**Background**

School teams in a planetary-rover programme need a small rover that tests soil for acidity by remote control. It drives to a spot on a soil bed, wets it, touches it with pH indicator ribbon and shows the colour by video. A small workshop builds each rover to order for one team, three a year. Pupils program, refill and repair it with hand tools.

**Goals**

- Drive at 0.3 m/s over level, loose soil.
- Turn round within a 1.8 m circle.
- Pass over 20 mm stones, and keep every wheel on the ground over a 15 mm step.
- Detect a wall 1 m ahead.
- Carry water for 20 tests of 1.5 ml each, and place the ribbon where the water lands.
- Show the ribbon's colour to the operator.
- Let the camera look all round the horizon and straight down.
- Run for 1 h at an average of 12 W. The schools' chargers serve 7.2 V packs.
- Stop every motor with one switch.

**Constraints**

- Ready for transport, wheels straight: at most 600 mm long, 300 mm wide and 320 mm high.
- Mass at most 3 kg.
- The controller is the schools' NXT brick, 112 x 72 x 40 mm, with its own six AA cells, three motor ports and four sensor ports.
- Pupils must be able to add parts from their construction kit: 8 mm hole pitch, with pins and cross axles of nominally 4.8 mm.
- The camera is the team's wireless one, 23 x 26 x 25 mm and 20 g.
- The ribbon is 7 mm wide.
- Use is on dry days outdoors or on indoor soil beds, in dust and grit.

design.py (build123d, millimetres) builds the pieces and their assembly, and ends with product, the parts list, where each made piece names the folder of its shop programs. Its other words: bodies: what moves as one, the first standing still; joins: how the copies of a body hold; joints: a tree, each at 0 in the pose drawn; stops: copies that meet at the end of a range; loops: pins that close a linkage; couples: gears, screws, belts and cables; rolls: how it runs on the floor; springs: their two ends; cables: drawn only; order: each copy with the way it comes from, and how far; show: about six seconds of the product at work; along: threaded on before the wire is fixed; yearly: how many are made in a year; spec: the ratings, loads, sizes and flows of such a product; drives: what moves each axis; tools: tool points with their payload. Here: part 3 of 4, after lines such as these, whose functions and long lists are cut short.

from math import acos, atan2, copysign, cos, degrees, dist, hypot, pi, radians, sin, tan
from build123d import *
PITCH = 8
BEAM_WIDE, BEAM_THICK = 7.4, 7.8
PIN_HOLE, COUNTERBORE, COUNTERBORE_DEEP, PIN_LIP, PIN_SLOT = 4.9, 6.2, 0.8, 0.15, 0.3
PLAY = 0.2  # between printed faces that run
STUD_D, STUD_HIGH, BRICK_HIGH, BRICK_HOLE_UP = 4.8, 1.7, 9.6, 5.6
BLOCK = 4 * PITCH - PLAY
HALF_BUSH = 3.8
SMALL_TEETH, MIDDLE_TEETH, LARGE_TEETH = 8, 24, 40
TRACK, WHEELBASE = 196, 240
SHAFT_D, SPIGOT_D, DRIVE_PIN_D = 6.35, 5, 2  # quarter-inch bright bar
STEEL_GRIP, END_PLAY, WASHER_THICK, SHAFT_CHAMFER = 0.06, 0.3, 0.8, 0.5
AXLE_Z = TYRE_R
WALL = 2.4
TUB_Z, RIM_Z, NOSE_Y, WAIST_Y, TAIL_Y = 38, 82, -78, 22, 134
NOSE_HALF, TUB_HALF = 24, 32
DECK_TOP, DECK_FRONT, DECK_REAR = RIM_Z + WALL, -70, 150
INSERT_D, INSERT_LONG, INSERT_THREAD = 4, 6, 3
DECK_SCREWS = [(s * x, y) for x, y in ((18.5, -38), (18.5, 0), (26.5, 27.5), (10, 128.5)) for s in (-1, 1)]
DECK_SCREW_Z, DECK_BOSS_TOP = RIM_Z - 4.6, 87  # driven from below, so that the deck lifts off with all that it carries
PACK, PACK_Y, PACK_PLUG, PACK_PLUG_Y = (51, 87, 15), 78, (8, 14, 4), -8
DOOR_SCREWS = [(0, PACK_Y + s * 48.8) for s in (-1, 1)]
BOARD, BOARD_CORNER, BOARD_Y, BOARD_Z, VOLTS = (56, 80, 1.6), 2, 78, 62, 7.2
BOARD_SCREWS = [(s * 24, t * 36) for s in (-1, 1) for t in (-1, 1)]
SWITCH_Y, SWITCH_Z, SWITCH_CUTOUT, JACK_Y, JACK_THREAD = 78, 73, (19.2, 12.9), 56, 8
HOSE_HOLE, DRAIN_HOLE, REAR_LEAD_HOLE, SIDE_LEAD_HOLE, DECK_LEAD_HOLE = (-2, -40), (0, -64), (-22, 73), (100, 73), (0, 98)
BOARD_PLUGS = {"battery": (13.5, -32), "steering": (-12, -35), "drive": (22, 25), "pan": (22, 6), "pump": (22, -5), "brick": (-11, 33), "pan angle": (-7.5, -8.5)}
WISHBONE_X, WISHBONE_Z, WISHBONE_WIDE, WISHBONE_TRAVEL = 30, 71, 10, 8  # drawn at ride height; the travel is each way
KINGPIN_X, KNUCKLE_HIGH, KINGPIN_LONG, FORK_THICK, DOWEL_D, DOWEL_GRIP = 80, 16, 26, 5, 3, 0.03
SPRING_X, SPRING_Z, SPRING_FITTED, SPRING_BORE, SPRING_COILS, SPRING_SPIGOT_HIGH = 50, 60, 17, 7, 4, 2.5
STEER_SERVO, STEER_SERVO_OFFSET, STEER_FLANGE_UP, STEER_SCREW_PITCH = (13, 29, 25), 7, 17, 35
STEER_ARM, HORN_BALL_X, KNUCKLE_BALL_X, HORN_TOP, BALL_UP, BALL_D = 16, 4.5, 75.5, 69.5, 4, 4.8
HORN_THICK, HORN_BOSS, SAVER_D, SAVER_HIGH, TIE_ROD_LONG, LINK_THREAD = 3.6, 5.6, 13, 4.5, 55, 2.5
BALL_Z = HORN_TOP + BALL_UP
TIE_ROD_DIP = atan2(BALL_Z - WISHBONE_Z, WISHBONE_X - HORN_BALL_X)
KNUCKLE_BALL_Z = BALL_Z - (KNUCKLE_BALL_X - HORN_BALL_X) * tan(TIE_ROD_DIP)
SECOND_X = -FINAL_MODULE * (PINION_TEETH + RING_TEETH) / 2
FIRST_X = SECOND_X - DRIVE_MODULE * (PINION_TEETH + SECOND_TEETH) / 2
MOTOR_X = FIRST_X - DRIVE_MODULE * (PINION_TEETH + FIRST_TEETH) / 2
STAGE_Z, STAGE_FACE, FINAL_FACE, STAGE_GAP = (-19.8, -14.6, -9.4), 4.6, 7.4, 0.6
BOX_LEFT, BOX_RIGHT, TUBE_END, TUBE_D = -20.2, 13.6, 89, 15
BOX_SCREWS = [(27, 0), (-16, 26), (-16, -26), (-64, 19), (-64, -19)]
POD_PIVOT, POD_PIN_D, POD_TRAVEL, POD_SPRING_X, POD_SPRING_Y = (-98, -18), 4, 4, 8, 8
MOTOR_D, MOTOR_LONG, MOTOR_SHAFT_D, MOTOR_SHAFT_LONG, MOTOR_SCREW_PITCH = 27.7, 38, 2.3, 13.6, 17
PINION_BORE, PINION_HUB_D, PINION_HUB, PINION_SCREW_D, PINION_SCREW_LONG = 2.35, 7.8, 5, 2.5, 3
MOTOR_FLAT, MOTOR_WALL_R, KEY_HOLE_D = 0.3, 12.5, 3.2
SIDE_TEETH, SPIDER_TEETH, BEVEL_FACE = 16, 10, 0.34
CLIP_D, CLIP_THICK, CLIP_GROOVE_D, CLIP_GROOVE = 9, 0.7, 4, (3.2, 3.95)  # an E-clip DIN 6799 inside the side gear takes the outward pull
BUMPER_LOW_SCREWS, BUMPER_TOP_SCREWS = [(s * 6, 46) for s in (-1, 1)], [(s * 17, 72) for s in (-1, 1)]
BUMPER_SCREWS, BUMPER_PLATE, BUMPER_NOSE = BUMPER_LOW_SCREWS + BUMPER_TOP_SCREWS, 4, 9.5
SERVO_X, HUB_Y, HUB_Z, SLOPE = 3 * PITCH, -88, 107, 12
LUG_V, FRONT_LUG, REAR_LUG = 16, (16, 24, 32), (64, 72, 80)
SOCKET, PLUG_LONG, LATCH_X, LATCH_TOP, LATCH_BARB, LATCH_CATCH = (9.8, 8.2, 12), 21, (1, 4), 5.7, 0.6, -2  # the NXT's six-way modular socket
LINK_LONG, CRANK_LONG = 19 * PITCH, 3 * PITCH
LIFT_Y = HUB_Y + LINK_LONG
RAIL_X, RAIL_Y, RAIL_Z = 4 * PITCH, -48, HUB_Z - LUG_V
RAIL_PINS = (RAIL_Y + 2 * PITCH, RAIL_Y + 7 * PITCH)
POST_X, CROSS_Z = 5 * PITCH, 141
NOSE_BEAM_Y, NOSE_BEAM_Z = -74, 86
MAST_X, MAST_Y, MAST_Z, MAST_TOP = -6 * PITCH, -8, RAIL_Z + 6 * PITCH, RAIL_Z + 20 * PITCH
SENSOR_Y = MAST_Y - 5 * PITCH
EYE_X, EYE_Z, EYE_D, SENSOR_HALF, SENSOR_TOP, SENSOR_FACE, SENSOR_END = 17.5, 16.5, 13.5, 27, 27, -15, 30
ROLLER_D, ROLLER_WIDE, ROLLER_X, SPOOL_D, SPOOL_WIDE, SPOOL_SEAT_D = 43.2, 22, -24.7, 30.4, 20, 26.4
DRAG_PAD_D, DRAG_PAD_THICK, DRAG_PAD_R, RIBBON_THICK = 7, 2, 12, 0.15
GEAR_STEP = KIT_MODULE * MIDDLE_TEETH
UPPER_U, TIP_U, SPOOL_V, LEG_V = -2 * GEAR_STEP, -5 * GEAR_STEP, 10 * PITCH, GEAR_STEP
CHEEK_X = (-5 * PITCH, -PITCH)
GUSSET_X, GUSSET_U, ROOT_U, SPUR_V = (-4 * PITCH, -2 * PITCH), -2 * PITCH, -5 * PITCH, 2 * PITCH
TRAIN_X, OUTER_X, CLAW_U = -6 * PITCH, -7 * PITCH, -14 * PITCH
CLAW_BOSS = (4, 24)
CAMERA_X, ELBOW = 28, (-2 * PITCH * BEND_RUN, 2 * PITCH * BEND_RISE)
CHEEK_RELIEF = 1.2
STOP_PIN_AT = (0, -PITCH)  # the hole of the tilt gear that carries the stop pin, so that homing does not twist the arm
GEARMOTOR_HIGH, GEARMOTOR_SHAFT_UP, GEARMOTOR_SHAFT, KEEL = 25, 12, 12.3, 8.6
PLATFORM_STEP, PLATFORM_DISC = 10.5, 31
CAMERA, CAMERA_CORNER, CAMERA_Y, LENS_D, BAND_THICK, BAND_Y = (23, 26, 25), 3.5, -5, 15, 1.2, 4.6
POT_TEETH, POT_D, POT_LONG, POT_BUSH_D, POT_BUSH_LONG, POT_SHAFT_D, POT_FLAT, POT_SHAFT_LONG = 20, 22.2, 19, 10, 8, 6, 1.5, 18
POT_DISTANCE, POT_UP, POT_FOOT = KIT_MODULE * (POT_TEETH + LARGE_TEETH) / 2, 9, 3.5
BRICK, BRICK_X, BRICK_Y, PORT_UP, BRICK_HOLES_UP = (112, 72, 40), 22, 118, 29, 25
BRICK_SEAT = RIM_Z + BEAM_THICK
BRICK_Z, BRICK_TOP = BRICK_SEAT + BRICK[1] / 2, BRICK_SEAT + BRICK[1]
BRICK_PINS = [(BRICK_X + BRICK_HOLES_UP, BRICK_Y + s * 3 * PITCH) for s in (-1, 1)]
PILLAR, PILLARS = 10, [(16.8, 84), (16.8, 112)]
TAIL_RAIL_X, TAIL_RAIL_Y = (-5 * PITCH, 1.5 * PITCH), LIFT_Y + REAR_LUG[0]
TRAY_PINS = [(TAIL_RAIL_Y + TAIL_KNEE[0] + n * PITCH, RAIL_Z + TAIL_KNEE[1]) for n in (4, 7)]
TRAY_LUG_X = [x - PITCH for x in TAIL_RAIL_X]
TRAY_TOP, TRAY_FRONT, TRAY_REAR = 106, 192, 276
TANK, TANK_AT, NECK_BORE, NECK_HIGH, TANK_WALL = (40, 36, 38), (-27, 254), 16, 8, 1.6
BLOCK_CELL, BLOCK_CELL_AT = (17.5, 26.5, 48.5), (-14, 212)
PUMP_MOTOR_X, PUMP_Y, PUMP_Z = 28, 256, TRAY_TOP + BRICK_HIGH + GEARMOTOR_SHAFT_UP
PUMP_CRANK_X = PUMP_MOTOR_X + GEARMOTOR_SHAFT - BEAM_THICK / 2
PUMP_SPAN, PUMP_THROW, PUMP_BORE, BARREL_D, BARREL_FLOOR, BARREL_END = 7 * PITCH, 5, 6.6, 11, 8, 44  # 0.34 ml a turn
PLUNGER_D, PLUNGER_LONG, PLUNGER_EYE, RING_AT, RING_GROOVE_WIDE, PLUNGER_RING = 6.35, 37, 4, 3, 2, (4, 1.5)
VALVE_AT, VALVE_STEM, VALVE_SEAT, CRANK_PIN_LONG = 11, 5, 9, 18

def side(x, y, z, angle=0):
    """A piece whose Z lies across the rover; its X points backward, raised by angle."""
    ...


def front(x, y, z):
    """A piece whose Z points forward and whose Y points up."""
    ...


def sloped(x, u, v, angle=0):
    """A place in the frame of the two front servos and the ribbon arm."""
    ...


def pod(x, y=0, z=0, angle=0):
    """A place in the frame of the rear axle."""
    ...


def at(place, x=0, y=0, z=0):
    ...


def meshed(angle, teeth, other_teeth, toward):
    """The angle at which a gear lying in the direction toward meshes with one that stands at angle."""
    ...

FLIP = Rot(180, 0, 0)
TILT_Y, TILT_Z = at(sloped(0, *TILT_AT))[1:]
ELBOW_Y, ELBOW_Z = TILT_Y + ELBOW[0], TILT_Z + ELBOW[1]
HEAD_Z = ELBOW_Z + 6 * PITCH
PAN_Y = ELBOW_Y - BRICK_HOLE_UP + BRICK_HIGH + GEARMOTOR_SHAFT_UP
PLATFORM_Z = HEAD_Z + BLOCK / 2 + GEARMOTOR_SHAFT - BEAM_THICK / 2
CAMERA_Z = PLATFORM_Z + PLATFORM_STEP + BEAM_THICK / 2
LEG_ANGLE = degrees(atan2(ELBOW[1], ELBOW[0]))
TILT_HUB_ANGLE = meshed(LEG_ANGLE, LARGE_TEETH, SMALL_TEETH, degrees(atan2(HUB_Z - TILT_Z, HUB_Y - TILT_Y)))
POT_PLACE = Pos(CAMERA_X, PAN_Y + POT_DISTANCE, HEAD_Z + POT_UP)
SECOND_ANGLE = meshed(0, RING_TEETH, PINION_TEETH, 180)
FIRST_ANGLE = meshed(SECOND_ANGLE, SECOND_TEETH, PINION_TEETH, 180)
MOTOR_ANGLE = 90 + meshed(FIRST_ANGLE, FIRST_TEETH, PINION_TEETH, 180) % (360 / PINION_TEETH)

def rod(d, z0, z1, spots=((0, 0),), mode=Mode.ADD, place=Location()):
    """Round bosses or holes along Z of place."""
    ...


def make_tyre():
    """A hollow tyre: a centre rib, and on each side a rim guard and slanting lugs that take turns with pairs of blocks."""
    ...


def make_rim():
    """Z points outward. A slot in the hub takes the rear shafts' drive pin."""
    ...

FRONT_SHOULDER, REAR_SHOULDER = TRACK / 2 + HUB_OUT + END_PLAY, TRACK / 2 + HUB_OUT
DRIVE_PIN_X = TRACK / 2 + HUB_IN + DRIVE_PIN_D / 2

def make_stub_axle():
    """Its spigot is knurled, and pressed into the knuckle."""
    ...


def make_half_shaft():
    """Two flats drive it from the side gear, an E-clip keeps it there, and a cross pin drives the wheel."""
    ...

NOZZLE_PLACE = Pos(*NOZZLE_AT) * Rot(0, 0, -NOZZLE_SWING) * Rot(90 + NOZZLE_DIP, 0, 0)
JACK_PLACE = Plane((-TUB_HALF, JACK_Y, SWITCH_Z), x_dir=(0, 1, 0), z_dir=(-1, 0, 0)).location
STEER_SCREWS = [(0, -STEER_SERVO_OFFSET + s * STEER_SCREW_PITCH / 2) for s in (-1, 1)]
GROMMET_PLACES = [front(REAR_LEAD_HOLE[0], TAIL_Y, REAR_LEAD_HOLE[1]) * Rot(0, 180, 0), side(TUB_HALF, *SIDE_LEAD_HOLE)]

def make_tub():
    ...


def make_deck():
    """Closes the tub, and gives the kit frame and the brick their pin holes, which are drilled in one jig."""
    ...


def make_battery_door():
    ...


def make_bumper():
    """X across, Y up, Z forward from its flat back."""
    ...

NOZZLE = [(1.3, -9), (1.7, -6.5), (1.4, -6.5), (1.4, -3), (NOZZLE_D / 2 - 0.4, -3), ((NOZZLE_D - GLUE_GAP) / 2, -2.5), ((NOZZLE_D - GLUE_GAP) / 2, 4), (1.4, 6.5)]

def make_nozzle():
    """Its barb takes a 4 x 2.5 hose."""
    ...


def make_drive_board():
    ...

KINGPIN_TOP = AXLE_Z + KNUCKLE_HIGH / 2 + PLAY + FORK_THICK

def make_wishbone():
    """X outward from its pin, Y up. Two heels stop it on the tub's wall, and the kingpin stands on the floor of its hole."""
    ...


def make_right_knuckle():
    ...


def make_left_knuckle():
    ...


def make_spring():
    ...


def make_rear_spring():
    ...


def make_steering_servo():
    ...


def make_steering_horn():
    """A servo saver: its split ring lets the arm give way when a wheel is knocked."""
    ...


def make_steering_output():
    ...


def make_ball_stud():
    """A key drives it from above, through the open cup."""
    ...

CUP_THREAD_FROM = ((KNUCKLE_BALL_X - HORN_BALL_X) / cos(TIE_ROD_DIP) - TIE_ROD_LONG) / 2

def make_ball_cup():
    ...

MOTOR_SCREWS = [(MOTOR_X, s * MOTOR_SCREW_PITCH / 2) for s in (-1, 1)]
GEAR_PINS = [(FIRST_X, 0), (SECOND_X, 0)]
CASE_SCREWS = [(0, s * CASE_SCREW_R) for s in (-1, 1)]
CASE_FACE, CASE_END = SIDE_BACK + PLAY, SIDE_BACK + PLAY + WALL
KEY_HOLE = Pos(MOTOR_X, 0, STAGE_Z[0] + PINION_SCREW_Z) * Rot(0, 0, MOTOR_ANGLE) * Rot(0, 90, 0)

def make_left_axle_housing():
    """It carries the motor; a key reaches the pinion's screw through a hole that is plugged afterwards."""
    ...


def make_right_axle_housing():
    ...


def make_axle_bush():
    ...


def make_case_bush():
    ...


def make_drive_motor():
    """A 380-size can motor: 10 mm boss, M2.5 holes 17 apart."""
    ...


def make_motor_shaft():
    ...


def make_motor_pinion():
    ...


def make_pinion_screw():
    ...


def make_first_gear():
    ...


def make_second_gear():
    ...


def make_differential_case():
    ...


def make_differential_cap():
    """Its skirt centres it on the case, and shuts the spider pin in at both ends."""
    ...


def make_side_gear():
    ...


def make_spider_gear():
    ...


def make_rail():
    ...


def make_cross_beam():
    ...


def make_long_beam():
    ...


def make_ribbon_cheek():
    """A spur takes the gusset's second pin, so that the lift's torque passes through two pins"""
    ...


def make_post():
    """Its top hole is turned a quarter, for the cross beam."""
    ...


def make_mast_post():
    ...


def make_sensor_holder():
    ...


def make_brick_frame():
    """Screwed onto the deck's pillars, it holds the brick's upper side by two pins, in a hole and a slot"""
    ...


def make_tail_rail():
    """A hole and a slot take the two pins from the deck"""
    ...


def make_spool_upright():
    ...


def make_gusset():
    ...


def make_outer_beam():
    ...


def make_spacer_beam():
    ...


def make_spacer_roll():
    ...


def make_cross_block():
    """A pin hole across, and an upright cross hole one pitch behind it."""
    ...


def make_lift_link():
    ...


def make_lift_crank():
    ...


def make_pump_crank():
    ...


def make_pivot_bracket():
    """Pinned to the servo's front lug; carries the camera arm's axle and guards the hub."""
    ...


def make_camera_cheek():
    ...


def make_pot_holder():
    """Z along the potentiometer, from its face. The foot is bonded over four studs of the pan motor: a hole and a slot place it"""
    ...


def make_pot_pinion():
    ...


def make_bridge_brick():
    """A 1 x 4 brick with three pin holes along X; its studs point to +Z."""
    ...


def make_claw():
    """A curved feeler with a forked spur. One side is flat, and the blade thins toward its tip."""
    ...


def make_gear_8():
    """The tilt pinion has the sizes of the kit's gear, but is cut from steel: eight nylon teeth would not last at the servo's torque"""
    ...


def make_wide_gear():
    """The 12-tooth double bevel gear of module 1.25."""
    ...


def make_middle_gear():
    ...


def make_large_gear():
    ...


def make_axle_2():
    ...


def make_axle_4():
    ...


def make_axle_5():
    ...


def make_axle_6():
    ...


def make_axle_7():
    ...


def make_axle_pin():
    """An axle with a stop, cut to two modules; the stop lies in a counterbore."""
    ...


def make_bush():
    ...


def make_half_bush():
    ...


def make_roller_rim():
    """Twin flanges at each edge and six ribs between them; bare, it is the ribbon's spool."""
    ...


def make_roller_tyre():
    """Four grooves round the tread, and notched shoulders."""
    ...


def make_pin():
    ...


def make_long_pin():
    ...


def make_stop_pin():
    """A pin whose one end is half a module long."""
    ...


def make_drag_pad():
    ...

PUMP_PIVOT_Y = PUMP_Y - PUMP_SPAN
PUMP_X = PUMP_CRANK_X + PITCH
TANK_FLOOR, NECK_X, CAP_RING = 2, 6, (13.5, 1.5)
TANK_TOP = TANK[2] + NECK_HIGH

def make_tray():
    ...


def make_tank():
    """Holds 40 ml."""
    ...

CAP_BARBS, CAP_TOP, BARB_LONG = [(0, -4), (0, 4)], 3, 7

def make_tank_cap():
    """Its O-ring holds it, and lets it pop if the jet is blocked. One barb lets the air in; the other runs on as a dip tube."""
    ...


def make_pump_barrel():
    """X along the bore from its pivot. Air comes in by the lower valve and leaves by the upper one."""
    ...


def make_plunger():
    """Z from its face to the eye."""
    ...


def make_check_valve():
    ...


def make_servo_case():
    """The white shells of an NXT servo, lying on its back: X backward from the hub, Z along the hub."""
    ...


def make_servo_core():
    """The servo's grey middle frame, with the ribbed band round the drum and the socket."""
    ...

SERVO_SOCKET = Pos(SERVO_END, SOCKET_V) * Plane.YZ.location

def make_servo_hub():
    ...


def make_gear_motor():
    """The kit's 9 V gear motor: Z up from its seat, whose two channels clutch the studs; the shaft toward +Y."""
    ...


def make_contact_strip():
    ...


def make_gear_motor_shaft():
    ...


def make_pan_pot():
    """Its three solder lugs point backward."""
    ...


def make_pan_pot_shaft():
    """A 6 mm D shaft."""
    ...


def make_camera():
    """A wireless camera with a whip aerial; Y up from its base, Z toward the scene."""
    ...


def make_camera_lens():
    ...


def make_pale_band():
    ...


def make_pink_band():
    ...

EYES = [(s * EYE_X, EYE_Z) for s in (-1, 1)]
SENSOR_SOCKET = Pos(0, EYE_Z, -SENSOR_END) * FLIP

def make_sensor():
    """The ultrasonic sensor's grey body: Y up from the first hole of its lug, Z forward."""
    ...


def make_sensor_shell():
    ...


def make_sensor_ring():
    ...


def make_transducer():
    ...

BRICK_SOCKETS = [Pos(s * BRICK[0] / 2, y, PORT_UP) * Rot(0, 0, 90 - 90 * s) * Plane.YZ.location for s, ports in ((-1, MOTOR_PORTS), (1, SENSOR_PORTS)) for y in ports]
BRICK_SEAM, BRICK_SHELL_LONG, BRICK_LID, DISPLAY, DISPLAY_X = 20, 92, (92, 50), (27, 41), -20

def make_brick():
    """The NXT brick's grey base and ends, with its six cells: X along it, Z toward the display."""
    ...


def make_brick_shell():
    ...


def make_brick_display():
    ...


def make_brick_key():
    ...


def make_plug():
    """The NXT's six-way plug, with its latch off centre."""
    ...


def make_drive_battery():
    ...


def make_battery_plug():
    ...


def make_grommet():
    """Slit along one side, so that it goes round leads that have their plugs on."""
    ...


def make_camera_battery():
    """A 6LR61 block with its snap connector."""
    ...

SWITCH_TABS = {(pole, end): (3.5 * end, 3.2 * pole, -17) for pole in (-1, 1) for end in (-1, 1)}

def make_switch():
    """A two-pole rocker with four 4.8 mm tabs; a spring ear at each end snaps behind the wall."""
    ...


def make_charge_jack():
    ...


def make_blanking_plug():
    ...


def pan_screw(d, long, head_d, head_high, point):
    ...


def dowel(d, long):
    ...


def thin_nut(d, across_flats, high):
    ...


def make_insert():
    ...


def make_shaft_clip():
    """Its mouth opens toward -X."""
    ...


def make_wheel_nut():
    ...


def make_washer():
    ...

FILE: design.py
def make_tie_rod():
    with BuildPart() as part:
        rod(LINK_THREAD, -TIE_ROD_LONG, 0)
    return part.part


def o_ring(inside, cord):
    with BuildPart() as part:
        Torus((inside + cord) / 2, cord / 2)
    return part.part


# ---------------------------------------------------------------- where the copies lie

SIDES = (-1, 1)
HALF = BEAM_THICK / 2
UPRIGHT, BACKWARD = Rot(90, 0, 0), Rot(0, 0, 90)
TRAIN_ANGLE = meshed(0, MIDDLE_TEETH, MIDDLE_TEETH, 0) % (360 / MIDDLE_TEETH)
IDLERS = [(-GEAR_STEP, TRAIN_ANGLE), (-3 * GEAR_STEP, TRAIN_ANGLE), (-4 * GEAR_STEP, 0)]
ROLLERS = [(UPPER_U, 0, 0), (TIP_U, 0, TRAIN_ANGLE), (0, SPOOL_V, 0)]
POT_ANGLE = meshed(0, LARGE_TEETH, POT_TEETH, 90)
LINK_FRONT = at(sloped(0, 0, LEG_V))
LINK_REAR = [0, LINK_FRONT[1] + LINK_LONG, LINK_FRONT[2]]
SERVO_PLACES = [sloped(-SERVO_X, 0, 0), sloped(SERVO_X, 0, 0), side(-SERVO_X, LIFT_Y, HUB_Z)]
HUB_TURNS = [0, TILT_HUB_ANGLE - SLOPE, SLOPE]
PAN_MOTOR = Plane((CAMERA_X, PAN_Y - GEARMOTOR_SHAFT_UP, HEAD_Z), x_dir=(-1, 0, 0), z_dir=(0, 1, 0)).location
PUMP_MOTOR = Pos(PUMP_MOTOR_X - BLOCK / 2, PUMP_Y, TRAY_TOP + BRICK_HIGH) * Rot(0, 0, -90)
MOTOR_OUTPUT = Pos(0, BLOCK / 2, GEARMOTOR_SHAFT_UP) * Rot(-90, 0, 0)
CAMERA_PLACE = front(CAMERA_X, PAN_Y + CAMERA_Y, CAMERA_Z)
SENSOR_PLACE = front(MAST_X, SENSOR_Y, MAST_TOP)
BRICK_PLACE = side(BRICK_X, BRICK_Y, BRICK_Z)
DRIVE_MOTOR = pod(MOTOR_X, 0, BOX_LEFT - WALL)
CAP_PLACE = Pos(TANK_AT[0] + NECK_X, TANK_AT[1], TRAY_TOP + TANK_TOP)
PLUNGER_PLACE = Pos(PUMP_X, PUMP_Y + PUMP_THROW - PLUNGER_LONG, PUMP_Z) * Rot(-90, 0, 0) * Rot(0, 0, 90)
VALVE_PLACE = Pos(PUMP_X, PUMP_PIVOT_Y + VALVE_AT, PUMP_Z + VALVE_SEAT)
SWITCH_PLACE = Plane((-TUB_HALF, SWITCH_Y, SWITCH_Z), x_dir=(0, 1, 0), z_dir=(-1, 0, 0)).location
PLUG_PLACES = [*[place * SERVO_SOCKET for place in SERVO_PLACES], SENSOR_PLACE * SENSOR_SOCKET, *[BRICK_PLACE * place for place in BRICK_SOCKETS[:5]]]
BALLS = [(s * x, STEER_ARM, z) for s in SIDES for x, z in ((HORN_BALL_X, BALL_Z), (KNUCKLE_BALL_X, KNUCKLE_BALL_Z))]
TIE_RODS = [Pos(*ball) * Rot(0, 0, 90 - 90 * s) * Rot(0, degrees(TIE_ROD_DIP), 0) for s, ball in zip(SIDES, BALLS[::2])]  # X runs outward along the rod
CUP_PLACES = [place * end for place in TIE_RODS for end in (Location(), Pos(TIE_ROD_LONG + 2 * CUP_THREAD_FROM, 0) * Rot(0, 0, 180))]
FRAME_Z = BRICK_TOP + PLAY
STUB_SEAT = HALF - COUNTERBORE_DEEP + PLAY / 2


def outward(s, x, y=0, z=AXLE_Z):
    """A piece on side s whose Z points away from the rover's middle."""
    return side(s * x, y, z) * (FLIP if s < 0 else Location())


def between(a, b):
    return (a + b) / 2


# Friction pins by the step at which they go in: (place, the copies that each one ties)
PINS = {
    "nose beam": [(front(s * PITCH, between(NOSE_BEAM_Y + HALF, DECK_FRONT), NOSE_BEAM_Z), "Deck-1", "Nose beam-1") for s in SIDES],
    **{f"rail {n}": [(side(s * between(SERVO_X, RAIL_X), y, RAIL_Z), "Deck-1", f"Rail-{n}") for y in RAIL_PINS] for n, s in enumerate(SIDES, 1)},
    **{f"post {n}": [(side(s * between(RAIL_X, POST_X), RAIL_Y + y, RAIL_Z), f"Rail-{n}", f"Post-{n}") for y in (0, PITCH)] for n, s in enumerate(SIDES, 1)},
    "cross beam": [(front(s * POST_X, RAIL_Y - PITCH / 2, CROSS_Z), f"Post-{n}", "Cross beam-1") for n, s in enumerate(SIDES, 1)],
    "mast post": [(side(-between(RAIL_X, POST_X), MAST_Y + y, RAIL_Z), "Rail-1", "Mast post-1") for y in (0, PITCH)],
    "mast": [(side(between(MAST_X, -POST_X), MAST_Y, MAST_Z), "Mast post-1", "Mast-1")],
    "tail 2": [(side(TAIL_RAIL_X[1] + PITCH / 2, LIFT_Y + u, RAIL_Z), "Deck-1", "Tail rail-2") for u in REAR_LUG[::2]],
    "brick": [(Pos(*spot, BRICK_SEAT), "Deck-1", "Brick shell-1") for spot in BRICK_PINS],
    "frame": [(Pos(*spot, between(BRICK_TOP, FRAME_Z)), "Brick frame-1", "Brick shell-1") for spot in BRICK_PINS],
    **{f"tray {n}": [(side(between(TAIL_RAIL_X[n - 1], TRAY_LUG_X[n - 1]), y, z), "Tray-1", f"Tail rail-{n}") for y, z in TRAY_PINS] for n in (1, 2)},
    **{f"cheek {n}": [(sloped(between(CHEEK_X[n - 1], GUSSET_X[n - 1]), GUSSET_U, v), f"Gusset-{n}", f"Ribbon cheek-{n}") for v in (0, SPUR_V)] for n in (1, 2)},
    **{f"upright {n}": [(sloped(between(CHEEK_X[n - 1], GUSSET_X[n - 1]), -PITCH, LEG_V), f"Gusset-{n}", f"Spool upright-{n}")] for n in (1, 2)},
    "arm left": [(sloped(between(TRAIN_X, CHEEK_X[0]), u, v), "Spool upright-1", copy) for u, v, copy in ((ROOT_U, LEG_V, "Cross block-1"), (0, SPOOL_V - PITCH, "Spacer beam-1"))],
    "arm right": [(sloped(CHEEK_X[1] / 2, u, v), a, b) for u, v, a, b in ((ROOT_U, LEG_V, "Spool upright-2", "Cross block-2"), (ROOT_U, 0, "Ribbon cheek-2", "Cross block-3"), (CLAW_U, 0, "Ribbon cheek-2", "Claw-1"), (CLAW_U + PITCH, 0, "Ribbon cheek-2", "Claw-1"))],
    "outer": [(sloped(between(OUTER_X, TRAIN_X), -PITCH, SPOOL_V - n * PITCH), "Outer beam-1", copy) for n, copy in ((1, "Spacer beam-1"), (2, "Spacer beam-1"), (4, "Spacer roll-1"))],
    **{f"bridge {n}": [(side(CAMERA_X + s * 2 * PITCH, ELBOW_Y, HEAD_Z + t * PITCH), f"Bridge brick-{n}", f"Camera cheek-{n}") for t in SIDES] for n, s in enumerate(SIDES, 1)},
}

# A long pin's short end points left, or right if it is flipped
LONG_PINS = {
    **{f"servo {n} {way}": [(sloped(s * SERVO_X + t * PITCH, u, -LUG_V) * (FLIP if t > 0 else Location()), "Deck-1", f"Servo case-{n}")]
       for n, s in enumerate(SIDES, 1) for way, t, u in (("left", -1, REAR_LUG[0]), ("right", 1, REAR_LUG[2]))},
    "servo 3": [(side(PITCH - SERVO_X, LIFT_Y + REAR_LUG[1], RAIL_Z) * FLIP, "Deck-1", "Servo case-3")],
    "tail 1": [(side(-RAIL_X, LIFT_Y + u, RAIL_Z), "Deck-1", "Servo case-3", "Tail rail-1") for u in REAR_LUG[::2]],
    "holder": [(side(MAST_X, MAST_Y, MAST_TOP - z), "Mast-1", "Sensor holder-1", "Sensor holder-2") for z in (0, PITCH)],
    "sensor": [(side(MAST_X, SENSOR_Y + y, MAST_TOP), "Sensor-1", "Sensor holder-1", "Sensor holder-2") for y in (0, 2 * PITCH)],
    "bracket": [(sloped(SERVO_X, u, LUG_V) * FLIP, "Servo case-2", "Pivot bracket-1", "Pivot bracket-2") for u in FRONT_LUG[::2]],
}


def named(table, piece):
    """Each row of a pin table with the name of its copy: (name, step, place, the copies that it ties)."""
    rows = [(step, *row) for step, some in table.items() for row in some]
    return [(f"{piece}-{n}", step, place, tied) for n, (step, place, *tied) in enumerate(rows, 1)]


PIN_ROWS, LONG_PIN_ROWS = named(PINS, "Pin"), named(LONG_PINS, "Long pin")

if __name__ == "__main__":
    tyre, rim, nut, washer, spring, wishbone = make_tyre(), make_rim(), make_wheel_nut(), make_washer(), make_spring(), make_wishbone()
    screw, small_screw, motor_screw = pan_screw(2.9, 9.5, 5.5, 2.4, 2.3), pan_screw(2.2, 9.5, 4.2, 1.8, 1.8), pan_screw(2.5, 6, 5, 2.1, 0.3)
    grommet, case_bush, valve, long_screw = make_grommet(), make_case_bush(), make_check_valve(), pan_screw(2.9, 13, 5.5, 2.4, 2.3)
    wishbone_pin, kingpin, gear_pin, drive_pin = dowel(DOWEL_D, 18), dowel(DOWEL_D, KINGPIN_LONG), dowel(DOWEL_D, 40), dowel(DRIVE_PIN_D, 12)
    rear_spring, clip, insert, machine_screw = make_rear_spring(), make_shaft_clip(), make_insert(), pan_screw(INSERT_THREAD, 8, 5.6, 2.4, 0.3)
    stub_axle, half_shaft, axle_bush, side_gear, spider_gear = make_stub_axle(), make_half_shaft(), make_axle_bush(), make_side_gear(), make_spider_gear()
    ball_stud, ball_cup, tie_rod = make_ball_stud(), make_ball_cup(), make_tie_rod()
    pin, long_pin, axle_pin, bush_, half_bush = make_pin(), make_long_pin(), make_axle_pin(), make_bush(), make_half_bush()
    axle_2, axle_4, axle_5, axle_6 = make_axle_2(), make_axle_4(), make_axle_5(), make_axle_6()
    rail, post, long_beam, holder, tail_rail = make_rail(), make_post(), make_long_beam(), make_sensor_holder(), make_tail_rail()
    cheek, upright, gusset, cross_block, claw = make_ribbon_cheek(), make_spool_upright(), make_gusset(), make_cross_block(), make_claw()
    middle_gear, large_gear, roller_rim, roller_tyre = make_middle_gear(), make_large_gear(), make_roller_rim(), make_roller_tyre()
    bracket, camera_cheek, bridge_brick = make_pivot_bracket(), make_camera_cheek(), make_bridge_brick()
    servo_case, servo_core, servo_hub, plug = make_servo_case(), make_servo_core(), make_servo_hub(), make_plug()
    gear_motor, gear_motor_shaft, strip, ring, transducer = make_gear_motor(), make_gear_motor_shaft(), make_contact_strip(), make_sensor_ring(), make_transducer()
    wheels = [(s, y) for y in (0, WHEELBASE) for s in SIDES]
    shoulders = {0: FRONT_SHOULDER, WHEELBASE: REAR_SHOULDER}
    floor, bush_x = TUB_Z + WALL, CHEEK_X[1] - PITCH / 2 - PLAY / 2 - HALF_BUSH / 2
    assembly = Compound(children=[
        Location() * make_tub(),  # Tub-1
        Location() * make_deck(),  # Deck-1
        front(0, NOSE_Y, 0) * make_bumper(),  # Bumper-1
        Pos(0, PACK_Y, TUB_Z) * make_battery_door(),  # Battery door-1
        Pos(0, PACK_Y, TUB_Z) * make_drive_battery(),  # Drive battery-1
        Pos(0, BOARD_Y, BOARD_Z) * make_drive_board(),  # Drive board-1
        SWITCH_PLACE * make_switch(),  # Main switch-1
        NOZZLE_PLACE * make_nozzle(),  # Nozzle-1
        Pos(0, PACK_Y + PACK_PLUG_Y, TUB_Z + PACK[2] + 1) * make_battery_plug(),  # Battery plug-1

        JACK_PLACE * make_charge_jack(),  # Charge jack-1
        JACK_PLACE * Pos(0, 0, -WALL) * FLIP * thin_nut(JACK_THREAD, 13, 4),  # Jack nut-1
        *[place * grommet for place in (*GROMMET_PLACES, Pos(*DECK_LEAD_HOLE, DECK_TOP))],  # Grommet
        *[front(x, NOSE_Y - BUMPER_PLATE / 2, z) * screw for x, z in BUMPER_LOW_SCREWS],  # Screw
        *[front(x, NOSE_Y - BUMPER_PLATE, z) * long_screw for x, z in BUMPER_TOP_SCREWS],  # Bumper screw
        *[Pos(x, y, TUB_Z) * FLIP * insert for x, y in DOOR_SCREWS],  # Insert
        *[Pos(x, y, FRAME_Z) * insert for x, y in PILLARS],  # Insert
        *[Pos(x, y, TUB_Z - WALL) * FLIP * machine_screw for x, y in DOOR_SCREWS],  # Machine screw
        *[Pos(x, y, FRAME_Z + WALL) * machine_screw for x, y in PILLARS],  # Machine screw
        *[Pos(x, BOARD_Y + y, BOARD_Z + BOARD[2]) * screw for x, y in BOARD_SCREWS],  # Screw
        *[side(0, y, AXLE_Z) * Pos(0, 0, s * TRACK / 2) * tyre for s, y in wheels],  # Tyre
        *[outward(s, TRACK / 2, y) * BACKWARD * rim for s, y in wheels],  # Rim
        *[outward(s, shoulders[y], y) * washer for s, y in wheels],  # Washer
        *[outward(s, shoulders[y] + WASHER_THICK, y) * nut for s, y in wheels],  # Wheel nut
        *[Pos(s * WISHBONE_X, 0, WISHBONE_Z) * Rot(0, 0, 90 - 90 * s) * UPRIGHT * wishbone for s in SIDES],  # Wishbone
        *[front(s * WISHBONE_X, 9, WISHBONE_Z) * wishbone_pin for s in SIDES],  # Wishbone pin
        *[Pos(s * SPRING_X, 0, SPRING_Z) * spring for s in SIDES],  # Spring
        *[front(s * POD_SPRING_X, TAIL_Y + SPRING_FITTED, AXLE_Z + POD_SPRING_Y) * rear_spring for s in SIDES],  # Rear spring
        Pos(-KINGPIN_X, 0, AXLE_Z) * make_left_knuckle(),  # Left knuckle-1
        Pos(KINGPIN_X, 0, AXLE_Z) * make_right_knuckle(),  # Right knuckle-1
        *[Pos(s * KINGPIN_X, 0, KINGPIN_TOP - KINGPIN_LONG) * kingpin for s in SIDES],  # Kingpin
        *[outward(s, 0) * stub_axle for s in SIDES],  # Stub axle
        Pos(0, 0, floor) * make_steering_servo(),  # Steering servo-1
        Pos(0, 0, HORN_TOP) * make_steering_output(),  # Steering output-1
        Pos(0, 0, HORN_TOP) * make_steering_horn(),  # Steering horn-1
        Pos(0, 0, HORN_TOP) * motor_screw,  # Horn screw-1
        *[Pos(x, y, floor + STEER_FLANGE_UP + 2) * small_screw for x, y in STEER_SCREWS],  # Small screw
        *[Pos(*ball) * ball_stud for ball in BALLS],  # Ball stud
        *[place * ball_cup for place in CUP_PLACES],  # Ball cup
        *[place * Pos(CUP_THREAD_FROM + TIE_ROD_LONG, 0) * Rot(0, 90, 0) * tie_rod for place in TIE_RODS],  # Tie rod
        pod(0) * make_left_axle_housing(),  # Left axle housing-1
        pod(0) * make_right_axle_housing(),  # Right axle housing-1
        pod(*POD_PIVOT, -20) * dowel(POD_PIN_D, 40),  # Axle pivot pin-1
        *[pod(x, y, 4) * long_screw for x, y in BOX_SCREWS],  # Housing screw
        *[outward(s, TUBE_END, WHEELBASE) * axle_bush for s in SIDES],  # Axle bush
        *[place * case_bush for place in (pod(0, 0, BOX_LEFT), pod(0, 0, BOX_RIGHT) * FLIP)],  # Case bush
        *[pod(x, y, between(BOX_LEFT, BOX_RIGHT) - 20) * gear_pin for x, y in GEAR_PINS],  # Gear pin
        DRIVE_MOTOR * make_drive_motor(),  # Drive motor-1
        DRIVE_MOTOR * Rot(0, 0, MOTOR_ANGLE) * make_motor_shaft(),  # Motor shaft-1
        *[pod(x, y, BOX_LEFT) * motor_screw for x, y in MOTOR_SCREWS],  # Motor screw
        pod(MOTOR_X, 0, STAGE_Z[0], MOTOR_ANGLE) * make_motor_pinion(),  # Motor pinion-1
        pod(0) * KEY_HOLE * Pos(0, 0, MOTOR_SHAFT_D / 2 - MOTOR_FLAT + PINION_SCREW_LONG) * make_pinion_screw(),  # Pinion screw-1
        pod(0) * KEY_HOLE * Pos(0, 0, MOTOR_WALL_R + WALL) * make_blanking_plug(),  # Blanking plug-1
        pod(FIRST_X, 0, 0, FIRST_ANGLE) * make_first_gear(),  # First gear-1
        pod(SECOND_X, 0, 0, SECOND_ANGLE) * make_second_gear(),  # Second gear-1
        pod(0) * make_differential_case(),  # Differential case-1
        pod(0) * make_differential_cap(),  # Differential cap-1
        *[pod(x, y, CASE_END) * small_screw for x, y in CASE_SCREWS],  # Small screw
        *[Pos(x, y, DECK_SCREW_Z) * FLIP * small_screw for x, y in DECK_SCREWS],  # Small screw
        front(0, WHEELBASE + 16, AXLE_Z) * dowel(DOWEL_D, 32),  # Spider pin-1
        *[outward(s, 0, WHEELBASE) * side_gear for s in SIDES],  # Side gear
        *[pod(0) * Rot(0, s * 90, 0) * Rot(0, 0, 180 / SPIDER_TEETH) * spider_gear for s in SIDES],  # Spider gear
        *[outward(s, 0, WHEELBASE) * half_shaft for s in SIDES],  # Half shaft
        *[outward(s, CLIP_GROOVE[1] - CLIP_THICK, WHEELBASE) * BACKWARD * clip for s in SIDES],  # Shaft clip
        *[Pos(s * DRIVE_PIN_X, WHEELBASE, AXLE_Z - 6) * drive_pin for s in SIDES],  # Drive pin
        front(-7 * PITCH, NOSE_BEAM_Y, NOSE_BEAM_Z) * long_beam,  # Nose beam-1
        *[side(s * RAIL_X, RAIL_Y, RAIL_Z) * rail for s in SIDES],  # Rail
        *[side(s * POST_X, RAIL_Y, RAIL_Z) * post for s in SIDES],  # Post
        front(-POST_X, RAIL_Y - PITCH, CROSS_Z) * make_cross_beam(),  # Cross beam-1
        side(-POST_X, MAST_Y, RAIL_Z) * make_mast_post(),  # Mast post-1
        side(MAST_X, MAST_Y, MAST_Z, 90) * long_beam,  # Mast-1
        side(-POST_X, MAST_Y, MAST_Z + 2 * PITCH) * long_pin,  # Red pin-1
        *[side(MAST_X + s * PITCH, MAST_Y, MAST_TOP) * holder for s in SIDES],  # Sensor holder
        SENSOR_PLACE * make_sensor(),  # Sensor-1
        SENSOR_PLACE * make_sensor_shell(),  # Sensor shell-1
        *[SENSOR_PLACE * Pos(*eye, -SENSOR_FACE) * ring for eye in EYES],  # Sensor ring
        *[SENSOR_PLACE * Pos(*eye, -SENSOR_FACE) * transducer for eye in EYES],  # Transducer
        *[place * servo_case for place in SERVO_PLACES],  # Servo case
        *[place * servo_core for place in SERVO_PLACES],  # Servo core
        *[place * Rot(0, 0, angle) * servo_hub for place, angle in zip(SERVO_PLACES, HUB_TURNS)],  # Servo hub
        Pos(0, 0, FRAME_Z) * make_brick_frame(),  # Brick frame-1
        BRICK_PLACE * make_brick(),  # Brick-1
        BRICK_PLACE * make_brick_shell(),  # Brick shell-1
        BRICK_PLACE * Pos(DISPLAY_X, 0, BRICK[2] - 1) * make_brick_display(),  # Brick display-1
        BRICK_PLACE * Pos(PITCH, 0, BRICK[2]) * make_brick_key(),  # Brick key-1
        *[place * plug for place in PLUG_PLACES],  # Plug
        *[place * pin for _, _, place, _ in PIN_ROWS],  # Pin
        *[place * long_pin for _, _, place, _ in LONG_PIN_ROWS],  # Long pin
        *[sloped(x, 0, 0) * cheek for x in CHEEK_X],  # Ribbon cheek
        *[sloped(x, 0, LEG_V) * upright for x in CHEEK_X],  # Spool upright
        *[sloped(x, 0, LEG_V) * gusset for x in GUSSET_X],  # Gusset
        sloped(OUTER_X, 0, LEG_V) * make_outer_beam(),  # Outer beam-1
        sloped(TRAIN_X, 0, SPOOL_V - PITCH) * make_spacer_beam(),  # Spacer beam-1
        sloped(TRAIN_X, -PITCH, SPOOL_V - 4 * PITCH) * make_spacer_roll(),  # Spacer roll-1
        *[sloped(x, ROOT_U, v) * cross_block for x, v in ((TRAIN_X, LEG_V), (0, LEG_V), (0, 0))],  # Cross block
        sloped(TRAIN_X, ROOT_U + PITCH, LEG_V - PITCH / 2) * UPRIGHT * axle_2,  # Red axle 2-1
        sloped(0, ROOT_U + PITCH, LEG_V / 2) * UPRIGHT * axle_4,  # Red axle 4-1
        sloped(-SERVO_X, GUSSET_U, LEG_V) * axle_5,  # Axle 5-1
        sloped(-SERVO_X, 0, SPOOL_V) * axle_5,  # Axle 5-2
        sloped(-SERVO_X, GUSSET_U, LEG_V) * bush_,  # Bush-1
        sloped(0, TIP_U, 0, TRAIN_ANGLE) * bush_,  # Bush-2
        *[sloped(-SERVO_X - PITCH / 2, u, 0) * axle_6 for u in (0, UPPER_U)],  # Axle 6
        sloped(-SERVO_X, TIP_U, 0, TRAIN_ANGLE) * make_axle_7(),  # Axle 7-1
        sloped(TRAIN_X, 0, LEG_V, TRAIN_ANGLE) * axle_4,  # Axle 4-1
        sloped(OUTER_X - PITCH / 2 - HALF_BUSH / 2, 0, LEG_V, TRAIN_ANGLE) * half_bush,  # Half bush-1
        *[sloped(TRAIN_X, u, v, angle) * middle_gear for u, v, angle in ((0, 0, 0), *ROLLERS[:2], (0, LEG_V, TRAIN_ANGLE))],  # Gear 24
        *[sloped(TRAIN_X, u, 0, angle) * middle_gear for u, angle in IDLERS],  # Gear 24
        *[sloped(CHEEK_X[0] + STUB_SEAT, u, 0, angle) * FLIP * axle_pin for u, angle in IDLERS],  # Axle pin
        *[sloped(ROLLER_X, *roller) * roller_rim for roller in ROLLERS],  # Roller rim
        *[sloped(ROLLER_X, *roller) * roller_tyre for roller in ROLLERS[:2]],  # Roller tyre
        *[sloped(bush_x, *roller) * half_bush for roller in ROLLERS],  # Yellow bush
        sloped(CHEEK_X[0] + HALF, 0, SPOOL_V - DRAG_PAD_R) * make_drag_pad(),  # Drag pad-1
        sloped(0, CLAW_U, 0) * claw,  # Claw-1
        side(*LINK_FRONT) * make_lift_link(),  # Lift link-1
        side(CHEEK_X[1] - STUB_SEAT, *LINK_FRONT[1:]) * axle_pin,  # Axle pin-4
        side(STUB_SEAT, *LINK_REAR[1:], SLOPE) * FLIP * axle_pin,  # Axle pin-5
        side(-PITCH, LIFT_Y, HUB_Z, SLOPE) * make_lift_crank(),  # Lift crank-1
        side(-SERVO_X + PITCH / 2, LIFT_Y, HUB_Z, SLOPE) * axle_4,  # Axle 4-2
        *[sloped(SERVO_X + s * PITCH, 0, 0) * bracket for s in SIDES],  # Pivot bracket
        side(CAMERA_X, HUB_Y, HUB_Z, TILT_HUB_ANGLE) * axle_6,  # Axle 6-3
        side(PITCH, HUB_Y, HUB_Z, TILT_HUB_ANGLE) * bush_,  # Dark bush-1
        side(5 * PITCH, HUB_Y, HUB_Z, TILT_HUB_ANGLE) * make_gear_8(),  # Gear 8-1
        side(6 * PITCH, HUB_Y, HUB_Z, TILT_HUB_ANGLE) * make_wide_gear(),  # Gear 12-1
        side(CAMERA_X + CHEEK_RELIEF, TILT_Y, TILT_Z, LEG_ANGLE) * axle_6,  # Axle 6-4
        side(4.5 * PITCH, TILT_Y, TILT_Z, LEG_ANGLE) * Pos(*STOP_PIN_AT) * make_stop_pin(),  # Stop pin-1
        side(5 * PITCH, TILT_Y, TILT_Z, LEG_ANGLE) * large_gear,  # Gear 40-1
        *[side(SERVO_X + s * PITCH / 4, TILT_Y, TILT_Z, LEG_ANGLE) * half_bush for s in SIDES],  # Yellow bush
        *[side(CAMERA_X + s * 2.5 * PITCH, TILT_Y, TILT_Z) * camera_cheek for s in SIDES],  # Camera cheek
        *[PAN_MOTOR * Pos(-s * 1.5 * PITCH, 0, -BRICK_HIGH) * bridge_brick for s in SIDES],  # Bridge brick
        side(CAMERA_X + 3 * PITCH, ELBOW_Y, ELBOW_Z, LEG_ANGLE) * axle_2,  # Axle 2-1
        side(CAMERA_X + 3.5 * PITCH, ELBOW_Y, ELBOW_Z, 180) * FLIP * Pos(-CLAW_BOSS[0], -CLAW_BOSS[1]) * claw,  # Claw-2
        *[place * gear_motor for place in (PAN_MOTOR, PUMP_MOTOR)],  # Gear motor
        *[place * MOTOR_OUTPUT * gear_motor_shaft for place in (PAN_MOTOR, PUMP_MOTOR)],  # Gear motor shaft
        *[place * Pos(0, s * PITCH, -KEEL) * strip for place in (PAN_MOTOR, PUMP_MOTOR) for s in SIDES],  # Contact strip
        *[Pos(CAMERA_X, PAN_Y, PLATFORM_Z + z) * large_gear for z in (0, PLATFORM_STEP)],  # Gear 40
        *[Pos(CAMERA_X + s * PITCH, PAN_Y, PLATFORM_Z + PLATFORM_STEP / 2) * axle_2 for s in SIDES],  # Axle 2
        side(5.5 * PITCH, TILT_Y, TILT_Z, LEG_ANGLE) * Pos(PITCH, 0) * axle_2,  # Axle 2-4
        POT_PLACE * make_pot_holder(),  # Pot holder-1
        POT_PLACE * make_pan_pot(),  # Pan pot-1
        POT_PLACE * Pos(0, 0, WALL) * thin_nut(POT_BUSH_D, 16, 5),  # Pot nut-1
        POT_PLACE * Rot(0, 0, POT_ANGLE) * make_pan_pot_shaft(),  # Pan pot shaft-1
        Pos(CAMERA_X, PAN_Y + POT_DISTANCE, PLATFORM_Z) * Rot(0, 0, POT_ANGLE) * make_pot_pinion(),  # Pot pinion-1
        CAMERA_PLACE * make_camera(),  # Camera-1
        CAMERA_PLACE * Pos(0, CAMERA[2] / 2, CAMERA[1] / 2) * make_camera_lens(),  # Camera lens-1
        front(CAMERA_X, PAN_Y - BAND_Y, CAMERA_Z) * make_pale_band(),  # Pale band-1
        front(CAMERA_X, PAN_Y - BAND_Y, CAMERA_Z) * make_pink_band(),  # Pink band-1
        *[side(x, TAIL_RAIL_Y, RAIL_Z) * tail_rail for x in TAIL_RAIL_X],  # Tail rail
        Location() * make_tray(),  # Tray-1
        Pos(*BLOCK_CELL_AT, TRAY_TOP) * make_camera_battery(),  # Camera battery-1
        Pos(*TANK_AT, TRAY_TOP) * make_tank(),  # Tank-1
        CAP_PLACE * make_tank_cap(),  # Tank cap-1
        CAP_PLACE * Pos(0, 0, -NECK_HIGH / 2) * o_ring(*CAP_RING),  # Cap seal-1
        side(PUMP_CRANK_X, PUMP_Y, PUMP_Z) * make_pump_crank(),  # Pump crank-1
        side(PUMP_CRANK_X - HALF, PUMP_Y + PUMP_THROW, PUMP_Z) * dowel(DOWEL_D, CRANK_PIN_LONG),  # Crank pin-1
        side(PUMP_X + STUB_SEAT, PUMP_PIVOT_Y, PUMP_Z) * FLIP * axle_pin,  # Axle pin-6
        side(PUMP_X, PUMP_PIVOT_Y, PUMP_Z) * make_pump_barrel(),  # Pump barrel-1
        PLUNGER_PLACE * make_plunger(),  # Plunger-1
        PLUNGER_PLACE * Pos(0, 0, RING_AT) * o_ring(*PLUNGER_RING),  # Plunger seal-1
        VALVE_PLACE * valve,  # Outlet valve-1
        VALVE_PLACE * FLIP * Pos(0, 0, 2 * VALVE_SEAT) * valve,  # Inlet valve-1
    ])


# ---------------------------------------------------------------- the product

DARK, LIGHT, BLACK, WHITE = "#646a76 plastic", "#b9bdcb plastic", "#141416 plastic", "#e2e2e8 plastic"
YELLOW, RED, BLUE, ORANGE, TAN = "#e6c229 plastic", "#b3211c plastic", "#2b6cc4 plastic", "#e8641e plastic", "#d9c99c plastic"
STEEL, STAINLESS, ACETAL = "free-cutting steel 11SMnPb30", "stainless steel 303", "acetal (POM)"
SERVO, BRICK_UNIT, SENSOR_UNIT = "NXT servo motor 9842, 9 V, 48:1 gearing with optical encoder", "NXT controller brick 9841 with six AA cells, 9 V 2 Ah", "NXT ultrasonic sensor 9846"
GEAR_MOTOR, CAN_MOTOR = "kit gear motor 43362, 9 V, 14:1", "380 brushed DC motor 7.2 V 12000 rpm with suppression capacitors"
STEERING_UNIT, BALL_LINK, CAMERA_UNIT = "hobby servo 29 x 13, 5 V 0.3 N m, with potentiometer", "ball link 4.8, M2.5", "wireless video camera 9 V"
PAN_POT = "three-turn potentiometer 10k with end stops, M10 bush, 6 mm D shaft"
X, Y, Z = [1, 0, 0], [0, 1, 0], [0, 0, 1]
LEFT, FORE, DOWN = [-1, 0, 0], [0, -1, 0], [0, 0, -1]
ARM_UP = [0, -sin(radians(SLOPE)), cos(radians(SLOPE))]


def made(material, finish, *names):
    return {name: {"folder": name.lower().replace(" ", "_"), "material": material, "finish": finish} for name in names}


def bought(what, finish, material, grams, **more):
    return {"bought": what, "finish": finish, "material": material, "grams": grams, **more}


def kit(material, *rows):
    """Catalogue elements: (piece, what, finish, grams)."""
    return {name: bought(f"Technic {what}", finish, material, grams) for name, what, finish, grams in rows}


def thread(male, d, pitch, start, end):
    return {"male": male, "d": d, "pitch": pitch, "from": start, "to": end}


def copies(piece, *numbers):
    return [f"{piece}-{n}" for n in numbers]


def pins(step):
    return [name for name, its_step, _, _ in PIN_ROWS + LONG_PIN_ROWS if its_step == step]


def pressed(host, *guests):
    return [[guest, host, "press"] for guest in guests]


def hinge(name, on, point, axis, **more):
    return {"name": name, "type": "hinge", "on": on, "moves": more.pop("moves", name), "at": list(point), "axis": axis, **more}


def gearing(follows, drive, ratio, follower, driver):
    return {"follows": follows, "drive": drive, "ratio": ratio, "between": [follower, driver]}


def put(what, way=None, travel=30, **more):
    step = {"put": [what] if isinstance(what, str) else list(what), **more}
    return {**step, "from": way, "travel": travel} if way else step


def group(name, *steps):
    return {"group": name, "steps": list(steps)}


def across(s):
    return [s, 0, 0]


def cable(d, finish, *points):
    return {"d": d, "finish": finish, "through": [list(point) for point in points]}


HANDS = list(zip((1, 2), SIDES, ("left", "right")))
KNUCKLES = {1: "Left knuckle-1", 2: "Right knuckle-1"}
ARM_PINS = [name for step in ("cheek 1", "cheek 2", "upright 1", "upright 2", "arm left", "arm right", "outer") for name in pins(step)]
POD_AXIS = at(pod(*POD_PIVOT))
LEVEL = {"left suspension": 0, "right suspension": 0}
JET = list(Plane(NOZZLE_PLACE).z_dir)
KEY_WAY = [0, cos(radians(MOTOR_ANGLE)), sin(radians(MOTOR_ANGLE))]


def plug_end(n, inward=False):
    place = PLUG_PLACES[n - 1]
    way = [(b - a) * (-1 if inward else 1) for a, b in zip(at(place), at(place, z=1))]
    return "frame", at(place, z=PLUG_LONG - SOCKET[2]), way


def board_end(name, shift=0):
    x, y = BOARD_PLUGS[name]
    return "frame", [x + shift, BOARD_Y + y, BOARD_Z + BOARD[2]], DOWN


def via(x, y, z, way, body="frame"):
    return body, [x, y, z], way


def through_side(y, z):
    return [via(x, SIDE_LEAD_HOLE[0] + y, SIDE_LEAD_HOLE[1] + z, LEFT) for x in (TUB_HALF + 3, TUB_HALF - 4)]


def through_rear(x, z):
    return [via(REAR_LEAD_HOLE[0] + x, y, REAR_LEAD_HOLE[1] + z, FORE) for y in (TAIL_Y + 3, TAIL_Y - 6)]


def from_pack(s):
    """Over the front bar, then a loop that lets the pack out of its bay."""
    plug_y, plug_z = PACK_Y + PACK_PLUG_Y - PACK_PLUG[1] / 2, TUB_Z + PACK[2] + 1 + PACK_PLUG[2] / 2
    return via(s * 2, plug_y, plug_z, FORE), via(s * 2, 44, BOARD_Z - 2.4, FORE), via(s * 3, 33, BOARD_Z - 2, FORE), via(s * 4, 27, 69, Z)


def through_deck(x, y, way):
    return [via(DECK_LEAD_HOLE[0] + x, DECK_LEAD_HOLE[1] + y, z, way) for z in (RIM_Z - 1.5, DECK_TOP + 3)[::way[2]]]


def tab(pole, end, way):
    return "frame", at(SWITCH_PLACE, *SWITCH_TABS[pole, end]), way


def barb(n):
    return at(CAP_PLACE, *CAP_BARBS[n], CAP_TOP + BARB_LONG)


def wrap(roller, d, sense, *angles):
    """Points of the ribbon on a roller, which it passes anticlockwise (1) or clockwise (-1)."""
    places = [sloped(ROLLER_X, *roller[:2], angle) for angle in angles]
    return [via(*at(place, (d + RIBBON_THICK) / 2), [sense * v for v in Plane(place).y_dir], "ribbon arm") for place in places]


# Rails: brick 9 V (six AA cells, 0.7 A a port); vehicle 7.2 V 7 A from the pack, through the main switch and the board's 7 A fuse;
# 5 V 0.7 A from the board's low-drop regulator; camera 9 V 0.1 A from its own block. The charge jack reaches the pack ahead of the switch.
# Brick port A: ribbon feed servo; B: camera tilt servo; C: ribbon arm servo; each with its encoder in the same six-core cable.
# Brick port 4: ultrasonic sensor; port 3: white I2C lead to the drive board.
# Drive board: a bridge of four MOSFETs for the drive motor (5.5 A at stall), with a resettable fuse in one lead that holds 2 A and opens on a lasting stall;
# two bridge chips that work from 4.5 V up for the 9 V pan and pump motors (0.3 A at stall);
# 5 V and a pulse to the steering servo; 5 V to the pan potentiometer, whose wiper the controller reads.
# The main switch cuts every drive: one pole the pack, the other the brick's cells.
# That pole's leads end on an interrupter disc behind the brick's last cell, which is left undrawn inside the brick
# The board's plugs are keyed by series and number of ways: battery JST XA 4, drive XH 4, steering XH 3, I2C XA 3, potentiometer PH 3. The two small motors share XH 2 and its pin-out.
# The board's battery and drive plugs have two contacts and two wires a pole; each pair is drawn as one wire
# The I2C, steering and potentiometer leads have three cores and the camera's two; each is drawn as one. The last entries are the air and water hoses and the ribbon
# The brick's program and the board's firmware are no part of this design.
RED_WIRE, BLACK_WIRE, WHITE_WIRE, HOSE = "#c8372a plastic", "black rubber", "#e8e8e8 plastic", "#d8dde0 silicone"
CABLES = [
    cable(2.5, BLACK_WIRE, plug_end(1), via(-6, 36, 142, X), via(38, 38, 149, X), plug_end(5, True)),
    cable(2.5, BLACK_WIRE, plug_end(2), via(38, 36, 136, [1, 0.6, 0]), plug_end(6, True)),
    cable(2.5, BLACK_WIRE, plug_end(3), via(-24, 187, 126, Z), via(-20, 168, 142, FORE), via(-14, 90, 142, FORE), via(6, 54, 140, [1, -1, -0.4]), via(38, 39, 120, X), plug_end(7, True)),
    cable(2.5, BLACK_WIRE, plug_end(4), via(MAST_X, 8, 250, DOWN), via(MAST_X, 4, 172, DOWN), via(MAST_X, 30, 146, Y), via(-44, 150, 147, Y), via(0, 190, 149, X), via(39, 196, 148, X), plug_end(8, True)),
    cable(2, WHITE_WIRE, plug_end(9), via(63, 194, 132, X), via(76, 178, 132, FORE), via(78, 90, 128, FORE), via(92, 74, 124, X), via(148, 100, 107, [0.3, 1, -0.3]), via(100, 116, 80, LEFT),
          *through_side(1.9, 0), via(2, 105, 77, LEFT), board_end("brick")),
    *[cable(2, finish, ("camera tilt", at(PAN_MOTOR, -PITCH, s * 2 - PITCH, GEARMOTOR_HIGH + 2.5), X), via(49, -76, 170 + s * 2, [0, 1, -0.3], "camera tilt"),
            via(51, -56, 150 + s * 2, [0.1, 1, -0.5]), via(60, 22, 143 + s * 2.5, Y), via(82, 48, 140 + s * 2.5, X),
            via(108 + s * 4, 80, 118, [0.2, 0.6, -1]), via(80, 98, 73 + s * 2, LEFT), *through_side(-1, s * 1.3), via(20, 91 + s * 1.3, 77, FORE), board_end("pan", s * 1.2))
      for s, finish in ((-1, RED_WIRE), (1, BLACK_WIRE))],
    # The potentiometer's lead lies in a bight behind the camera head, which pays out as the arm tilts
    cable(1.6, BLACK_WIRE, ("camera tilt", at(POT_PLACE, 0, POT_D / 2 + 4, -POT_LONG / 2), Y), via(22, -28, 187, [-0.2, 1, 0.3]), via(18, 4, 193, Y), via(17, 13, 184, DOWN), via(16, 4, 175, FORE),
          via(15, -24, 175, FORE), via(14, -33, 166, DOWN), via(13, -24, 157, Y), via(6, 20, 153, Y), via(4, 70, 146, [0, 1, -0.6]),
          *through_deck(0, -1.6, DOWN), via(-2, 88, 76, FORE), via(-6, 76, 77, FORE), board_end("pan angle")),
    *[cable(1.6, finish, ("rear suspension", at(DRIVE_MOTOR, s * 9.75, 0, -MOTOR_LONG - 4), LEFT), via(-70, 160 + s * 7, 71 + s * 3, [0, -1, 0.3]), via(-45, 146, 76 + s * 3, X),
            *through_rear(s, -1), via(0, 114 + s, 79.5, X), board_end("drive", s * 2.5))
      for s, finish in ((-1, RED_WIRE), (1, BLACK_WIRE))],
    *[cable(1.4, finish, ("frame", at(PUMP_MOTOR, s * 2, -PITCH, GEARMOTOR_HIGH + 5), Z), via(10, 238 + s * 2, 152, FORE), via(3 + s, 200, 130, [0, -1, -0.5]), via(0, 178 + s * 2, 100, [-0.5, -1, -0.5]), via(-16, 160, 84 + s, [-0.5, -0.7, -0.5]),
            *through_rear(s, 1), via(-10, 96 + s * 2, 79.5, [0.5, -1, 0]), via(8, 80 + s * 2, 79.5, [1, -0.4, 0]), board_end("pump", s * 1.2))
      for s, finish in ((-1, RED_WIRE), (1, BLACK_WIRE))],
    cable(1.6, RED_WIRE, *from_pack(-1), via(-4, 46, 78, Y), via(-4, 66, 76, Y), tab(1, -1, LEFT)),
    cable(1.6, RED_WIRE, tab(1, 1, X), via(1, 72, 75, FORE), via(6, 53, 79, [0.4, -1, 0]), board_end("battery", -2.5)),
    cable(1.6, BLACK_WIRE, *from_pack(1), via(12, 38, 78, [0.6, 1, 0]), board_end("battery", 2.5)),

    cable(1.2, RED_WIRE, ("frame", at(JACK_PLACE, 1.5, 0, -13), X), via(-9, 66, 76, Y), tab(1, -1, LEFT)),
    cable(1.2, BLACK_WIRE, ("frame", at(JACK_PLACE, -1.5, 0, -13), X), via(6, 50, 76, X), board_end("battery", 2.5)),
    *[cable(1.4, RED_WIRE, tab(-1, s, X), via(s * -1.5, 88, 74, Y), *through_deck(s * -1.4, 0.9, Z), via(10, DECK_LEAD_HOLE[1] + s * 1.5, 106, X), via(BRICK_X, DECK_LEAD_HOLE[1] + s * 1.5, 106, X)) for s in SIDES],
    cable(1.3, "#c87a28 plastic", via(-STEER_SERVO[0] / 2, 4, 45, LEFT), via(-11, 10, 46, Y), via(-11, 27, 58, [0, 0.4, 1]), via(-11, 37, 77, Y), board_end("steering")),
    # The camera's lead lies in a longer bight, which pays out as the arm tilts and the camera turns
    cable(1.2, BLACK_WIRE, ("camera pan", at(CAMERA_PLACE, 0, 8, -CAMERA[1] / 2), Y), via(CAMERA_X, -62, 222, [0, 1, -0.3]), via(CAMERA_X + 4, 20, 202, [0, 1, -0.2]), via(CAMERA_X + 4, 34, 188, DOWN),
          via(CAMERA_X + 4, 20, 174, FORE), via(CAMERA_X + 4, -38, 174, FORE), via(CAMERA_X + 2, -52, 165, DOWN),
          via(CAMERA_X - 2, -36, 157, Y), via(10, 20, 157, Y), via(-2, 150, 154, Y), via(-12, 196, 166, Y), via(*BLOCK_CELL_AT, TRAY_TOP + BLOCK_CELL[2] + 3, DOWN)),
    cable(4, HOSE, ("pump barrel", at(VALVE_PLACE, z=13), Z), via(26, 226, 168, [-1, 0.6, 0.2]), via(-4, 244, 178, [-1, 0.3, 0]), ("frame", barb(0), DOWN)),
    cable(4, HOSE, ("frame", barb(1), Z), via(-35, 258, 178, LEFT), via(-54, 240, 150, [-0.2, -0.6, -1]), via(-56, 190, 112, FORE), via(-52, 100, 98, FORE), via(-30, 44, 90, [1, -0.4, 0]), via(-2, 10, 96, FORE), via(-2, -26, 98, FORE),
          via(*HOSE_HOLE, RIM_Z, DOWN), via(-10, -50, 66, [-0.6, -0.7, -0.4]), ("frame", at(NOZZLE_PLACE, z=NOZZLE[0][1]), JET)),
    # The ribbon leaves the braked spool, passes between the tip roller and the soil, and is wound up by the upper roller, to which its end is stuck
    cable(RIBBON_THICK, "clear", *wrap(ROLLERS[2], SPOOL_SEAT_D, 1, 120), *wrap(ROLLERS[1], ROLLER_D, 1, 120, 165, 210, 260, 307), *wrap(ROLLERS[0], ROLLER_D, -1, 127, 85, 40, 0)),
]

product = {
    "name": "Husar soil-testing rover robot",
    "yearly": 3,
